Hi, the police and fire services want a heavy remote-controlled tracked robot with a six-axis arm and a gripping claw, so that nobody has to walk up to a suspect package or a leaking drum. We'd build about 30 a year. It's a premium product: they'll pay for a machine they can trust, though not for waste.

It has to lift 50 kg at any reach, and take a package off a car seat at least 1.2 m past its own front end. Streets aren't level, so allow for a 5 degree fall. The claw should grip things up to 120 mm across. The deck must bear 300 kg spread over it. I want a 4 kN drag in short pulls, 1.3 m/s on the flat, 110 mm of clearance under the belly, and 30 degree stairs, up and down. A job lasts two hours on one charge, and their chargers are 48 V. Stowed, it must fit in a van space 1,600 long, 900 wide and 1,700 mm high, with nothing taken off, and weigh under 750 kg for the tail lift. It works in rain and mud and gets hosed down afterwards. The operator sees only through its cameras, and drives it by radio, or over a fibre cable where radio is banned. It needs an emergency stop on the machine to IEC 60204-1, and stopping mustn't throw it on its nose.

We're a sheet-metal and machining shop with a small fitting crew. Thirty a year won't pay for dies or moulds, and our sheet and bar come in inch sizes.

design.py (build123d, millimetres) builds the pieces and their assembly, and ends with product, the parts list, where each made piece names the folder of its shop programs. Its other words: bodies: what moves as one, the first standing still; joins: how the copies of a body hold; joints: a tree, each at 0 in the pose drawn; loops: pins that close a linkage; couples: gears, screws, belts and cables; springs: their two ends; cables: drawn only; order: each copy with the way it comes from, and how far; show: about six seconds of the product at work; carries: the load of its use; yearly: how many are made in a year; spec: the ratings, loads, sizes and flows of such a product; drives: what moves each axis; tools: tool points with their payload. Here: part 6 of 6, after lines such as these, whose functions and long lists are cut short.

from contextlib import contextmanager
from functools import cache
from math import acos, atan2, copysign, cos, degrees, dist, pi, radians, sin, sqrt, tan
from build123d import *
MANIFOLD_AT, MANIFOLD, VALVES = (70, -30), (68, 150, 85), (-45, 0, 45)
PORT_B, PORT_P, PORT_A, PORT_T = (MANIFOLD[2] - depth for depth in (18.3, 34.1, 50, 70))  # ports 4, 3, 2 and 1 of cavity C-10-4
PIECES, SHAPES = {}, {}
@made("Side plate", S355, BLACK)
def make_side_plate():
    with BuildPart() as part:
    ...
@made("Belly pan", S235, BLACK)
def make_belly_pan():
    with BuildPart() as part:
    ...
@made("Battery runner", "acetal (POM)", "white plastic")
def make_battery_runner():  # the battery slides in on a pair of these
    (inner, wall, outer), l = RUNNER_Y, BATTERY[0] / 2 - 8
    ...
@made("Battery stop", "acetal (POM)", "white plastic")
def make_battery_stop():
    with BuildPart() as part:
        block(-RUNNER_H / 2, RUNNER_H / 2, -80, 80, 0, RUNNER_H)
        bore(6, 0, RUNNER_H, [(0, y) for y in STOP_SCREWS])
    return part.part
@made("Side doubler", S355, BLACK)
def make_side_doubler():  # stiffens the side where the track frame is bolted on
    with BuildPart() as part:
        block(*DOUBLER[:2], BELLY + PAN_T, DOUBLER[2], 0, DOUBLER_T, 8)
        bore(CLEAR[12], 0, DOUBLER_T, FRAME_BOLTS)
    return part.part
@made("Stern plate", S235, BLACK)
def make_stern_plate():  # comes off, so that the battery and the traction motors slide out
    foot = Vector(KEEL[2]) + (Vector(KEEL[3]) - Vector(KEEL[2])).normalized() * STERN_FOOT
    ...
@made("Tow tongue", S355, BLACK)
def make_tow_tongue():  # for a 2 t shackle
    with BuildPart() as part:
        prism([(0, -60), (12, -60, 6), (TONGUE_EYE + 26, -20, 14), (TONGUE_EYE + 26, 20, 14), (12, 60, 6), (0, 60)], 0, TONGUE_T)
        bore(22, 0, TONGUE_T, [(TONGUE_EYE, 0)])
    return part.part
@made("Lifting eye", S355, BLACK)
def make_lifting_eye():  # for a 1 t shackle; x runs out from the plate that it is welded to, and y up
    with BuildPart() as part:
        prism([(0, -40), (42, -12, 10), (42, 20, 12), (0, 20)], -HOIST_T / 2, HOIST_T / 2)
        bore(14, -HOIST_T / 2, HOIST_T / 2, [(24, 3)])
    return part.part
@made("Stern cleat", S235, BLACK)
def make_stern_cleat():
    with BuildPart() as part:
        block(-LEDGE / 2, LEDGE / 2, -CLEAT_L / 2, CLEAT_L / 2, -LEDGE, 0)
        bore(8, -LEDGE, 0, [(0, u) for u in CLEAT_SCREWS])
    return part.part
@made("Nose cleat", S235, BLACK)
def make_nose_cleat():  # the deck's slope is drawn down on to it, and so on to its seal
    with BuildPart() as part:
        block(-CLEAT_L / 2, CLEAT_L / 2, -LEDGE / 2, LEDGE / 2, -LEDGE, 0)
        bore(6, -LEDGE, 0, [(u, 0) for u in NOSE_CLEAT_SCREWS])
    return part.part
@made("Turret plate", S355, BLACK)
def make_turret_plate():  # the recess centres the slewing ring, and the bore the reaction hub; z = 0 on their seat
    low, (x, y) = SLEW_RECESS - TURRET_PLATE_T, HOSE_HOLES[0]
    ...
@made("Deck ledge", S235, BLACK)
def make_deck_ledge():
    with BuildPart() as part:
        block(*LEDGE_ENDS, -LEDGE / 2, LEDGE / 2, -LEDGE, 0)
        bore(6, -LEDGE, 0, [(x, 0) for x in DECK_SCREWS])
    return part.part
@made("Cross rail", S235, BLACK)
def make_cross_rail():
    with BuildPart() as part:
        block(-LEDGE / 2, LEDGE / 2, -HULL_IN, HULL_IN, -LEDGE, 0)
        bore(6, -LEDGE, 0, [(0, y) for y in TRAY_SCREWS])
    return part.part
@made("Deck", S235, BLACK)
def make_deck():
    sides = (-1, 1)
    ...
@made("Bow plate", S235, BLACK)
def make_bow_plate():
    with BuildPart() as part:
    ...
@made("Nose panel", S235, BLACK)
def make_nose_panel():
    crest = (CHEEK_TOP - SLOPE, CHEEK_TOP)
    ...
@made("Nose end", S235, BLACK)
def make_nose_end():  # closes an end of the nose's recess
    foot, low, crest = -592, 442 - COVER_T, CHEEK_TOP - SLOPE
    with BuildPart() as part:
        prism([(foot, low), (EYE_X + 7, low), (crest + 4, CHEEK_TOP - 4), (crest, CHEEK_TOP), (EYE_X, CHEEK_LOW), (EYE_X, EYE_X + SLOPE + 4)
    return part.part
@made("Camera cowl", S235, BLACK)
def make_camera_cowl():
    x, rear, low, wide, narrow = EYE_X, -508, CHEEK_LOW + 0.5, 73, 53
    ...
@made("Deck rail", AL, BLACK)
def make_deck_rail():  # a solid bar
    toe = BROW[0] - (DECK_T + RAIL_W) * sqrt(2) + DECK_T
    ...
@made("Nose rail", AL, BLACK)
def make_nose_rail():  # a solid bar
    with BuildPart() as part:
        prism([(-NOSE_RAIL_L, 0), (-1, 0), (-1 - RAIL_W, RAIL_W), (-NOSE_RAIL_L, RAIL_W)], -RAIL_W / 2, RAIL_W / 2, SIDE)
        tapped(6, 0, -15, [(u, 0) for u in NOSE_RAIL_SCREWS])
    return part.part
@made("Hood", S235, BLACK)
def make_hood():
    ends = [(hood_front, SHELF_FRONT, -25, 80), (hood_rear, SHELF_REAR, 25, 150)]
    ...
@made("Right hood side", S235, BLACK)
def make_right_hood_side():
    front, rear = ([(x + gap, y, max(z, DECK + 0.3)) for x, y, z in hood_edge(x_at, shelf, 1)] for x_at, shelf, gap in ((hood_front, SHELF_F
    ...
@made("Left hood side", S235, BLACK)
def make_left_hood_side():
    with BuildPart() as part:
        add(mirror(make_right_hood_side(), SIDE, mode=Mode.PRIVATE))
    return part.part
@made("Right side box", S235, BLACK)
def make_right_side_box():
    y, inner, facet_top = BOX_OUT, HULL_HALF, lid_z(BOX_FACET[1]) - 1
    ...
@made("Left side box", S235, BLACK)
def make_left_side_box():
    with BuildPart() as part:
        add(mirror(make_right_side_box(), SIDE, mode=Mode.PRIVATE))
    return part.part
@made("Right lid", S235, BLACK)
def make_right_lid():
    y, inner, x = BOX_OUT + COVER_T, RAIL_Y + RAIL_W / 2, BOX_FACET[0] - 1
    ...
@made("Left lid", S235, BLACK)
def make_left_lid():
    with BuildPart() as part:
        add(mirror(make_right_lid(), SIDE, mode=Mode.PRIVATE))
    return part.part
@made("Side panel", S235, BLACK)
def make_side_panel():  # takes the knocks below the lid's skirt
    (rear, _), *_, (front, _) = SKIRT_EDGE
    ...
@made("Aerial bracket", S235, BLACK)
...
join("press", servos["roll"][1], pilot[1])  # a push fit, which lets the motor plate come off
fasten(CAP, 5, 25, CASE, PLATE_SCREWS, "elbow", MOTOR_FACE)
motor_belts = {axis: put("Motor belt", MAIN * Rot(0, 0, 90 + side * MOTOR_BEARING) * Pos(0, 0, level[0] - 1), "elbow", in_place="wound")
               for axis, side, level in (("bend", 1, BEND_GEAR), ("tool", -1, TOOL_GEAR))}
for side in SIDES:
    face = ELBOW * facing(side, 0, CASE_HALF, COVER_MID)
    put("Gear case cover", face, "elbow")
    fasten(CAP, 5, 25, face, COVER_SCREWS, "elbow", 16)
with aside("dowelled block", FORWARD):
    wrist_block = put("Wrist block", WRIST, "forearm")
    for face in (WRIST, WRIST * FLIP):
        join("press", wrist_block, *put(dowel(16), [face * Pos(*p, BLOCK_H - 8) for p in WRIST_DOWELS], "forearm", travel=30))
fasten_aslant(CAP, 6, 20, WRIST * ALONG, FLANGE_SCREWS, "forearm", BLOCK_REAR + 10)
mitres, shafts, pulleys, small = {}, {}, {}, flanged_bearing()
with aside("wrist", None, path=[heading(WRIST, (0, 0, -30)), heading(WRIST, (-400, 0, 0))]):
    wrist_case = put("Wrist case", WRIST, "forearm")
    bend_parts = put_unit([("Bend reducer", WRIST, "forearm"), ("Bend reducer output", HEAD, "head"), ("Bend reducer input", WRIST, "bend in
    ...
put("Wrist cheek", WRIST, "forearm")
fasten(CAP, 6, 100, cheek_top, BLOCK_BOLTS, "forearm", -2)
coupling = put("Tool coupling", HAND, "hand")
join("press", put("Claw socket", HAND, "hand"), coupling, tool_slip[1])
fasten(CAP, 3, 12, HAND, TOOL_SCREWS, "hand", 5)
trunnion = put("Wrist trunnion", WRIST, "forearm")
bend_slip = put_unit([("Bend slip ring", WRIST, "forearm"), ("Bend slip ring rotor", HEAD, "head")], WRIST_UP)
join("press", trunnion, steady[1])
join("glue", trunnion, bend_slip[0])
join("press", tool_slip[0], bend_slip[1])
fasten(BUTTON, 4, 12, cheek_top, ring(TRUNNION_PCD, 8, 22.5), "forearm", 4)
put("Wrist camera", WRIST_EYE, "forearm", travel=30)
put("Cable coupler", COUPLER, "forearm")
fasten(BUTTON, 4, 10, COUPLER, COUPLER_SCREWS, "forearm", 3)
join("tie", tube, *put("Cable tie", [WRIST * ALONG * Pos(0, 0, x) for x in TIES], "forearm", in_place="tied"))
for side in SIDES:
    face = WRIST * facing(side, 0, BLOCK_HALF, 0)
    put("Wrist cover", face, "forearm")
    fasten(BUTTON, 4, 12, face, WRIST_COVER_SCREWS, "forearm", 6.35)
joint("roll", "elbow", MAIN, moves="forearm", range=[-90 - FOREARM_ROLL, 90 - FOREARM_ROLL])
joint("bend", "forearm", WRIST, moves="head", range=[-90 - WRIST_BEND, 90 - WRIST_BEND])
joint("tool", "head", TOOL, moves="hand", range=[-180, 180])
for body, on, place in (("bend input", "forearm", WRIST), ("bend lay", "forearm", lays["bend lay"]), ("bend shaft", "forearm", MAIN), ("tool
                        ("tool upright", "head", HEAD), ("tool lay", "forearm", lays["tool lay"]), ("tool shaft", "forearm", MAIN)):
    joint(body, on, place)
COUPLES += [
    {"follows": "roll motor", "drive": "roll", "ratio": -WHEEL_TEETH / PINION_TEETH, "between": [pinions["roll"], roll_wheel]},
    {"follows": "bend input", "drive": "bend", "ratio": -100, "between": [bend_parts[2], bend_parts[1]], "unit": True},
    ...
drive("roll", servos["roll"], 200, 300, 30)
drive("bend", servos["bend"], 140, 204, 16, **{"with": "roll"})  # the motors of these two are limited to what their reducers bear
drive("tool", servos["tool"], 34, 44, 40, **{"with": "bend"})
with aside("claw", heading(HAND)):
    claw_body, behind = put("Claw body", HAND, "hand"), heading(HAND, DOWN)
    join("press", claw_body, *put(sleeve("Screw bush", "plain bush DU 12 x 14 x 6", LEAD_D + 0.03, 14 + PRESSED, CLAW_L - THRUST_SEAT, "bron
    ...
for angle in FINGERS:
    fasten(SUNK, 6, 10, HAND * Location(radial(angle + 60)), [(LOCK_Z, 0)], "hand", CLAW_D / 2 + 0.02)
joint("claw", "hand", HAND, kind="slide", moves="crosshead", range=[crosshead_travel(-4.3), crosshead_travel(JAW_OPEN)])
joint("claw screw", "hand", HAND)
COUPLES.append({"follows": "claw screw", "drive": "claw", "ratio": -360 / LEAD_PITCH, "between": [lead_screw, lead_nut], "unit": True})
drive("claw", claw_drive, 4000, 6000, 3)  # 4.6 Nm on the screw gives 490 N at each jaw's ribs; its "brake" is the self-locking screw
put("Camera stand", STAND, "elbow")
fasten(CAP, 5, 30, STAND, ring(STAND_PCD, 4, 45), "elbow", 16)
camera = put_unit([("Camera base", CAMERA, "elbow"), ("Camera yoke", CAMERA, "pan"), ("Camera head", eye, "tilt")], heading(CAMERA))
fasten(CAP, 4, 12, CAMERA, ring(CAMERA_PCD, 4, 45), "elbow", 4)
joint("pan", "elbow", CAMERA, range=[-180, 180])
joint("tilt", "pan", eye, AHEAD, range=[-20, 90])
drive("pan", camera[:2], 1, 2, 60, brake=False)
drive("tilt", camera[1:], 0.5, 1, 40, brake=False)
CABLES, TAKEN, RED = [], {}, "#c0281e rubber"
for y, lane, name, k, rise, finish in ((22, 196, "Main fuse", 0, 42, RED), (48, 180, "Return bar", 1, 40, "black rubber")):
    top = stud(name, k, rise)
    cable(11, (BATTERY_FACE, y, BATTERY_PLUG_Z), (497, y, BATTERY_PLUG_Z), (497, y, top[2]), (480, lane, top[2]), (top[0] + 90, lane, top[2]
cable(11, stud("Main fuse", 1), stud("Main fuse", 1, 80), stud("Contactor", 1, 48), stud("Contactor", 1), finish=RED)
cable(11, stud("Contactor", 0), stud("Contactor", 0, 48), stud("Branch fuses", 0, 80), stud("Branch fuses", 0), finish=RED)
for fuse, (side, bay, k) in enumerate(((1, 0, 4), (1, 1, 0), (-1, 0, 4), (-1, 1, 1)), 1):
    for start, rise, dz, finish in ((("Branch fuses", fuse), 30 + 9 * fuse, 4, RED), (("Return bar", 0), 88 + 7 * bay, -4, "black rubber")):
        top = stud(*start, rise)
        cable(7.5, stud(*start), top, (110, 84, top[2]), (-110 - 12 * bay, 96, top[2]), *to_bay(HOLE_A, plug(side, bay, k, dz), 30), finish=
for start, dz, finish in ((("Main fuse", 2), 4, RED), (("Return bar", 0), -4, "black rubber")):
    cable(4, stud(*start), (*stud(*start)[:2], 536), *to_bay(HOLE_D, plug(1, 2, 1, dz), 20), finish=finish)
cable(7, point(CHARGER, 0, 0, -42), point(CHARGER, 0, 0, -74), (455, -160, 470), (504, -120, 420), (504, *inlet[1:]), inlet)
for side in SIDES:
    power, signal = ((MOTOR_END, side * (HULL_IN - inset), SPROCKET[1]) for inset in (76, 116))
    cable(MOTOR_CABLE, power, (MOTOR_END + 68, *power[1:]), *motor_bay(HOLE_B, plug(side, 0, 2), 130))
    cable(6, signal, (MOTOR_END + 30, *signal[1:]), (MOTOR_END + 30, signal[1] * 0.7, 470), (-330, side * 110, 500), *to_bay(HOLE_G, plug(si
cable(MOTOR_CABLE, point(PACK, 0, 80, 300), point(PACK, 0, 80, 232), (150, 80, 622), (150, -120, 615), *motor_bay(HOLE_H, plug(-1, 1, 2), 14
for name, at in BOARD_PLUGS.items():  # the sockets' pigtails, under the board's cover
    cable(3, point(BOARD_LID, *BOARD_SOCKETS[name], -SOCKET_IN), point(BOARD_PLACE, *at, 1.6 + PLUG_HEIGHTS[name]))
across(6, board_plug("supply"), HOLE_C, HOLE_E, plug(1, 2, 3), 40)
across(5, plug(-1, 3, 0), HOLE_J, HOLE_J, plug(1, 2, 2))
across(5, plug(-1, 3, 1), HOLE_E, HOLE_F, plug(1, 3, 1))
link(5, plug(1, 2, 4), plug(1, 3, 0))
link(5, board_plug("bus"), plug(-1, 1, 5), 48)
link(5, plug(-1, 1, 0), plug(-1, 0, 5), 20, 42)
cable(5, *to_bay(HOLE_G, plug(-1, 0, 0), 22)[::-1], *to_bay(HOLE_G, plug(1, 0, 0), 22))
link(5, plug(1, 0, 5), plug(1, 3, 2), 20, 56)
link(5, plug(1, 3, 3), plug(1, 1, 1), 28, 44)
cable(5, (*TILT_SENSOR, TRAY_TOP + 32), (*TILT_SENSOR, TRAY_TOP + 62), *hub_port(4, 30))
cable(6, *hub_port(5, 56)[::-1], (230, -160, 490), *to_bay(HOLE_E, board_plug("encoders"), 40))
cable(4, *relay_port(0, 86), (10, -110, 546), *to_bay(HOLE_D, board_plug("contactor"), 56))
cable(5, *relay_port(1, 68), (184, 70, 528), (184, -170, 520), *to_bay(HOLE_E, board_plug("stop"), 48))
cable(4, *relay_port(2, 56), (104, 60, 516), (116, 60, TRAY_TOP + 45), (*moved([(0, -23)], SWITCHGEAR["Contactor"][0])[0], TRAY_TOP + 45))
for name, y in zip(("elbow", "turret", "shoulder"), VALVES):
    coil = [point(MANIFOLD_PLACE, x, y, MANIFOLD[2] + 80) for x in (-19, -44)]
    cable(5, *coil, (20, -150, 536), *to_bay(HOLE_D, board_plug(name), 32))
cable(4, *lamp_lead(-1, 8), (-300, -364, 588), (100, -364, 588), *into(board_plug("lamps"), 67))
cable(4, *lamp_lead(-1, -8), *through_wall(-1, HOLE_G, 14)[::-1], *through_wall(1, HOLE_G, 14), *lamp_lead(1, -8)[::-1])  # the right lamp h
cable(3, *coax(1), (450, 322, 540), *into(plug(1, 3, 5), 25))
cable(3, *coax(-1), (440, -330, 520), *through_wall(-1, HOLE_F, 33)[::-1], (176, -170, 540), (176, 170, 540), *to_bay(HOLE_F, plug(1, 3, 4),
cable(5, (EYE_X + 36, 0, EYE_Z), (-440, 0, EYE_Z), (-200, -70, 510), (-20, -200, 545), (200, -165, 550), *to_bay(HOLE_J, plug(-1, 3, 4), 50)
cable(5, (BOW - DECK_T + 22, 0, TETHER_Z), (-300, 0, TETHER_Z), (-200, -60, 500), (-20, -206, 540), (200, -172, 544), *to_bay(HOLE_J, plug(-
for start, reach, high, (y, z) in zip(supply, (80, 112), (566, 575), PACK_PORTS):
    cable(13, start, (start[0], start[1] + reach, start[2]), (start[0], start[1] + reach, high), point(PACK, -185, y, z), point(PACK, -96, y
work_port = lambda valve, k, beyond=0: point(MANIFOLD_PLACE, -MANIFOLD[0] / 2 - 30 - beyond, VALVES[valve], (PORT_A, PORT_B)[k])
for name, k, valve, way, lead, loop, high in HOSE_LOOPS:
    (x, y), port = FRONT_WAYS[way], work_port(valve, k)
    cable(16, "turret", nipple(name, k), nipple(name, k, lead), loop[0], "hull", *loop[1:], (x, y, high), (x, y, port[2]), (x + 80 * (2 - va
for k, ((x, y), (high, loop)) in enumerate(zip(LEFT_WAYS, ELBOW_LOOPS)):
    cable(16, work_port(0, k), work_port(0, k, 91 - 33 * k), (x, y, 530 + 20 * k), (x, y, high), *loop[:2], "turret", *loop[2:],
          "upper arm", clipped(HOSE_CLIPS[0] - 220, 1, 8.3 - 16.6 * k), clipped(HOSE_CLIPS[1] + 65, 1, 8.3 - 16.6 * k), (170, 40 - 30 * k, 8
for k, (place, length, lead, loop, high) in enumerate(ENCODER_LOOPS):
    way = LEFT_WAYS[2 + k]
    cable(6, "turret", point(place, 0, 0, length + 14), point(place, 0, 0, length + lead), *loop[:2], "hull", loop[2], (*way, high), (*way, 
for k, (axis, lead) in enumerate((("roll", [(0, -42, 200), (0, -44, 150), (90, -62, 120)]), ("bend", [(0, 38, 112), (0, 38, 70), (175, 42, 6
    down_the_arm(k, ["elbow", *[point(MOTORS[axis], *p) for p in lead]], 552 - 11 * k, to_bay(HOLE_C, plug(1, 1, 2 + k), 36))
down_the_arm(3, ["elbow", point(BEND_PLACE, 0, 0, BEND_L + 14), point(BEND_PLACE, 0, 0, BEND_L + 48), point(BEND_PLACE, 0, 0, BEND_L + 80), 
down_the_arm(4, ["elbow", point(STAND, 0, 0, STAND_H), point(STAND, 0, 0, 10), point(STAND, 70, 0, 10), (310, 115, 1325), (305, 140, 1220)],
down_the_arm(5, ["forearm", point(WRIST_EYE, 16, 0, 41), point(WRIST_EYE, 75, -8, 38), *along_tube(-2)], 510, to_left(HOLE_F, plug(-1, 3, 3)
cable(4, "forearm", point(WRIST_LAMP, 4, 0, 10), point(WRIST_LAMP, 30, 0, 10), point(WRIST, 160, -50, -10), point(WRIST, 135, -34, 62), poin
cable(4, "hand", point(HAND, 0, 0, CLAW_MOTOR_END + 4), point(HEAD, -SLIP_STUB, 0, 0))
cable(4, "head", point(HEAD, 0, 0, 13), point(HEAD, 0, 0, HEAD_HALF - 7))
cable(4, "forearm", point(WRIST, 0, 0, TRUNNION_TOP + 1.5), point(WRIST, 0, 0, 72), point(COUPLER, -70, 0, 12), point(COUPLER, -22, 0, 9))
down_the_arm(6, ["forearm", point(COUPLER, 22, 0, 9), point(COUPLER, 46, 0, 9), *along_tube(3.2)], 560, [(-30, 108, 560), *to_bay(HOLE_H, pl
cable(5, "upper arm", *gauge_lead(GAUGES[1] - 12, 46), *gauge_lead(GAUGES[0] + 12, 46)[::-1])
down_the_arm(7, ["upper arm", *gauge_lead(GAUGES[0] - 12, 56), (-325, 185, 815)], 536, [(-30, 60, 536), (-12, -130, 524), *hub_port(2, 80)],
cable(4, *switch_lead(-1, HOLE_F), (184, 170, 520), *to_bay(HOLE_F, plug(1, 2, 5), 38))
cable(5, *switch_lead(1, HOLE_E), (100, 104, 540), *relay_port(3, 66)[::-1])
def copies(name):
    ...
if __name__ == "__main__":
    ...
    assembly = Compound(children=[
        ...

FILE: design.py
        *copies("Converter"),  # Converter
        *copies("Radio"),  # Radio
        *copies("Board spacer"),  # Board spacer
        *copies("Controller board"),  # Controller board
        *copies("Cap screw M3x14"),  # Cap screw M3x14
        *copies("Board cover"),  # Board cover
        *copies("Panel socket"),  # Panel socket
        *copies("Panel nut M12"),  # Panel nut M12
        *copies("Board gasket"),  # Board gasket
        *copies("Cap screw M5x70"),  # Cap screw M5x70
        *copies("Hull seal"),  # Hull seal
        *copies("Bow gasket"),  # Bow gasket
        *copies("Deck"),  # Deck
        *copies("Nose panel"),  # Nose panel
        *copies("Camera cowl"),  # Camera cowl
        *copies("Nose end"),  # Nose end
        *copies("Window gasket"),  # Window gasket
        *copies("Window"),  # Window
        *copies("Bezel"),  # Bezel
        *copies("Nose camera"),  # Nose camera
        *copies("Cap screw M3x10"),  # Cap screw M3x10
        *copies("Button screw M5x10"),  # Button screw M5x10
        *copies("Nose rail"),  # Nose rail
        *copies("Button screw M6x16"),  # Button screw M6x16
        *copies("Deck rail"),  # Deck rail
        *copies("Fairlead M63"),  # Fairlead M63
        *copies("Panel nut M63"),  # Panel nut M63
        *copies("Front gland insert"),  # Front gland insert
        *copies("Left gland insert"),  # Left gland insert
        *copies("Right gland insert"),  # Right gland insert
        *copies("Hatch seal"),  # Hatch seal
        *copies("Left side box"),  # Left side box
        *copies("Lamp"),  # Lamp
        *copies("Key switch"),  # Key switch
        *copies("Panel nut M22"),  # Panel nut M22
        *copies("Grommet 10"),  # Grommet 10
        *copies("Aerial bracket"),  # Aerial bracket
        *copies("Button screw M5x8"),  # Button screw M5x8
        *copies("Cap screw M6x10"),  # Cap screw M6x10
        *copies("Left lid"),  # Left lid
        *copies("Side panel"),  # Side panel
        *copies("Button screw M5x12"),  # Button screw M5x12
        *copies("Aerial"),  # Aerial
        *copies("Right side box"),  # Right side box
        *copies("Stop button"),  # Stop button
        *copies("Right lid"),  # Right lid
        *copies("Hood"),  # Hood
        *copies("Left hood side"),  # Left hood side
        *copies("Right hood side"),  # Right hood side
        *copies("Battery"),  # Battery
        *copies("Cap screw M8x20"),  # Cap screw M8x20
        *copies("Stern plate"),  # Stern plate
        *copies("Tow tongue"),  # Tow tongue
        *copies("Stern seal"),  # Stern seal
        *copies("Charging socket"),  # Charging socket
        *copies("Cap screw M8x30"),  # Cap screw M8x30
        *copies("Turret"),  # Turret
        *copies("Turret seal"),  # Turret seal
        *copies("Washer M10"),  # Washer M10
        *copies("Hexagon bolt M10x30"),  # Hexagon bolt M10x30
        *copies("Turret actuator"),  # Turret actuator
        *copies("Turret actuator shaft"),  # Turret actuator shaft
        *copies("Cap screw M10x40"),  # Cap screw M10x40
        *copies("Bow plate"),  # Bow plate
        *copies("Tether socket"),  # Tether socket
        *copies("Panel nut M20"),  # Panel nut M20
        *copies("Button screw M5x16"),  # Button screw M5x16
        *copies("Shoulder actuator"),  # Shoulder actuator
        *copies("Shoulder actuator shaft"),  # Shoulder actuator shaft
        *copies("Cap screw M10x80"),  # Cap screw M10x80
        *copies("Hose elbow"),  # Hose elbow
        *copies("Joint encoder"),  # Joint encoder
        *copies("Cap screw M3x8"),  # Cap screw M3x8
        *copies("Actuator cap"),  # Actuator cap
        *copies("Grommet 11"),  # Grommet 11
        *copies("Cap screw M5x25"),  # Cap screw M5x25
        *copies("Upper arm"),  # Upper arm
        *copies("Load sensor"),  # Load sensor
        *copies("Pipe clip"),  # Pipe clip
        *copies("Cap screw M6x12"),  # Cap screw M6x12
        *copies("Elbow bracket"),  # Elbow bracket
        *copies("Gear case"),  # Gear case
        *copies("Elbow actuator"),  # Elbow actuator
        *copies("Elbow actuator shaft"),  # Elbow actuator shaft
        *copies("Cap screw M8x70"),  # Cap screw M8x70
        *copies("Elbow cap"),  # Elbow cap
        *copies("Cap screw M8x80"),  # Cap screw M8x80
        *copies("Bearing NA4902 outer ring"),  # Bearing NA4902 outer ring
        *copies("Bearing NA4902 inner ring"),  # Bearing NA4902 inner ring
        *copies("Forearm tube"),  # Forearm tube
        *copies("Roll spindle"),  # Roll spindle
        *copies("Wrist flange"),  # Wrist flange
        *copies("Seal cap"),  # Seal cap
        *copies("Spindle seal"),  # Spindle seal
        *copies("Bearing 32009 outer ring"),  # Bearing 32009 outer ring
        *copies("Bearing 32009 inner ring"),  # Bearing 32009 inner ring
        *copies("Roll spacer"),  # Roll spacer
        *copies("Forearm nose"),  # Forearm nose
        *copies("Key 12x8x36"),  # Key 12x8x36
        *copies("Cap screw M6x90"),  # Cap screw M6x90
        *copies("Cap screw M6x80"),  # Cap screw M6x80
        *copies("Roll wheel"),  # Roll wheel
        *copies("Spindle nut"),  # Spindle nut
        *copies("Bend shaft"),  # Bend shaft
        *copies("Shaft bush"),  # Shaft bush
        *copies("Bearing 6802 outer ring"),  # Bearing 6802 outer ring
        *copies("Bearing 6802 inner ring"),  # Bearing 6802 inner ring
        *copies("Hollow shaft mitre"),  # Hollow shaft mitre
        *copies("Bend pulley"),  # Bend pulley
        *copies("Set screw M4x6"),  # Set screw M4x6
        *copies("Tool shaft"),  # Tool shaft
        *copies("Shaft spacer"),  # Shaft spacer
        *copies("Small mitre"),  # Small mitre
        *copies("Tool pulley"),  # Tool pulley
        *copies("Set screw M4x10"),  # Set screw M4x10
        *copies("Motor plate"),  # Motor plate
        *copies("Roll gear head"),  # Roll gear head
        *copies("Roll motor"),  # Roll motor
        *copies("Roll motor shaft"),  # Roll motor shaft
        *copies("Roll pinion"),  # Roll pinion
        *copies("Motor slide"),  # Motor slide
        *copies("Washer M5"),  # Washer M5
        *copies("Cap screw M5x16"),  # Cap screw M5x16
        *copies("Wrist gear head"),  # Wrist gear head
        *copies("Wrist motor"),  # Wrist motor
        *copies("Wrist motor shaft"),  # Wrist motor shaft
        *copies("Motor pulley"),  # Motor pulley
        *copies("Motor belt"),  # Motor belt
        *copies("Gear case cover"),  # Gear case cover
        *copies("Wrist block"),  # Wrist block
        *copies("Wrist case"),  # Wrist case
        *copies("Bend reducer"),  # Bend reducer
        *copies("Bend reducer output"),  # Bend reducer output
        *copies("Bend reducer input"),  # Bend reducer input
        *copies("Cap screw M4x12"),  # Cap screw M4x12
        *copies("Bearing FRW1810 outer ring"),  # Bearing FRW1810 outer ring
        *copies("Bearing FRW1810 inner ring"),  # Bearing FRW1810 inner ring
        *copies("Wrist shaft"),  # Wrist shaft
        *copies("Large mitre"),  # Large mitre
        *copies("Wrist head"),  # Wrist head
        *copies("Tool slip ring"),  # Tool slip ring
        *copies("Tool slip ring rotor"),  # Tool slip ring rotor
        *copies("Bearing 6805 outer ring"),  # Bearing 6805 outer ring
        *copies("Bearing 6805 inner ring"),  # Bearing 6805 inner ring
        *copies("Cap screw M6x70"),  # Cap screw M6x70
        *copies("Tool reducer"),  # Tool reducer
        *copies("Tool reducer output"),  # Tool reducer output
        *copies("Tool reducer input"),  # Tool reducer input
        *copies("Cap screw M4x30"),  # Cap screw M4x30
        *copies("Bend lay pulley"),  # Bend lay pulley
        *copies("Reducer pulley"),  # Reducer pulley
        *copies("Bend belt"),  # Bend belt
        *copies("Bend idler"),  # Bend idler
        *copies("Pulley spacer"),  # Pulley spacer
        *copies("Lay pulley"),  # Lay pulley
        *copies("Upright pulley"),  # Upright pulley
        *copies("Tool belt"),  # Tool belt
        *copies("Tool idler"),  # Tool idler
        *copies("Button screw M4x35"),  # Button screw M4x35
        *copies("Belt cover"),  # Belt cover
        *copies("Wrist lamp"),  # Wrist lamp
        *copies("Button screw M4x12"),  # Button screw M4x12
        *copies("Button screw M4x14"),  # Button screw M4x14
        *copies("Wrist cheek"),  # Wrist cheek
        *copies("Cap screw M6x100"),  # Cap screw M6x100
        *copies("Tool coupling"),  # Tool coupling
        *copies("Claw socket"),  # Claw socket
        *copies("Cap screw M3x12"),  # Cap screw M3x12
        *copies("Wrist trunnion"),  # Wrist trunnion
        *copies("Bend slip ring"),  # Bend slip ring
        *copies("Bend slip ring rotor"),  # Bend slip ring rotor
        *copies("Wrist camera"),  # Wrist camera
        *copies("Cable coupler"),  # Cable coupler
        *copies("Cable tie"),  # Cable tie
        *copies("Wrist cover"),  # Wrist cover
        *copies("Claw body"),  # Claw body
        *copies("Screw bush"),  # Screw bush
        *copies("Guide rod"),  # Guide rod
        *copies("Thrust bearing"),  # Thrust bearing
        *copies("Lead screw"),  # Lead screw
        *copies("Claw motor"),  # Claw motor
        *copies("Claw motor output"),  # Claw motor output
        *copies("Cap screw M4x16"),  # Cap screw M4x16
        *copies("Crosshead"),  # Crosshead
        *copies("Lead nut"),  # Lead nut
        *copies("Guide bush"),  # Guide bush
        *copies("Jaw link"),  # Jaw link
        *copies("Finger bracket"),  # Finger bracket
        *copies("Cap screw M6x14"),  # Cap screw M6x14
        *copies("Jaw"),  # Jaw
        *copies("Pin 6x22"),  # Pin 6x22
        *copies("Countersunk screw M6x10"),  # Countersunk screw M6x10
        *copies("Camera stand"),  # Camera stand
        *copies("Cap screw M5x30"),  # Cap screw M5x30
        *copies("Camera base"),  # Camera base
        *copies("Camera yoke"),  # Camera yoke
        *copies("Camera head"),  # Camera head
    ])

product = {
    "name": "Tracked EOD robot with six-axis arm",
    "yearly": 30,
    "pieces": {name: PIECES[name] for name in PLACES},
    "bodies": BODIES,
    "joins": JOINS,
    "joints": JOINTS,
    "loops": LOOPS,
    "couples": COUPLES,
    "springs": SPRINGS,
    "drives": DRIVES,
    "cables": CABLES,
    # The controller works the load's moment out from the two load sensors, the encoders and the tilt sensor, and stops the arm short of these.
    # It also cuts the track speed as that moment grows, to 0.15 m/s with 50 kg at full stretch, from which not even the brakes alone can tip it.
    # The stop button ramps any speed down in 1.5 s (0.1 m/s2 in that pose, of the 0.7 that it stands) before contactor and brakes drop.
    "tools": [{"on": "Claw body-1", "at": point(HAND, 0, 0, 190), "payload_kg": 50}],
    "order": ORDER[0],
    "show": [
        {"move": {"shoulder": 115, "elbow": 75, "pan": -90}, "seconds": 1.6},
        {"move": {"turret": 35, "shoulder": 150, "elbow": 95, "roll": 65, "claw": 22}, "seconds": 1.4},
        {"move": {"bend": 30, "tool": 90, "tilt": -15}, "seconds": 1},
        {"move": {"claw": 4}, "seconds": 0.6},
        {"move": {"turret": -20, "shoulder": 95, "elbow": 80, "left sprocket": 360, "right sprocket": 360}, "seconds": 1.6},
    ],
    "carries": [{"on": ["Deck-1"], "newtons": 3000}],
    "spec": {"grams": 590000, "volts": 48,
             "flows": [{"of": "oil", "bar": 210, "in": work_port(0, 1, -4), "out": point(MANIFOLD_PLACE, 0, MANIFOLD[1] / 2 + 26, PORT_T), "bore": 3}]},
}
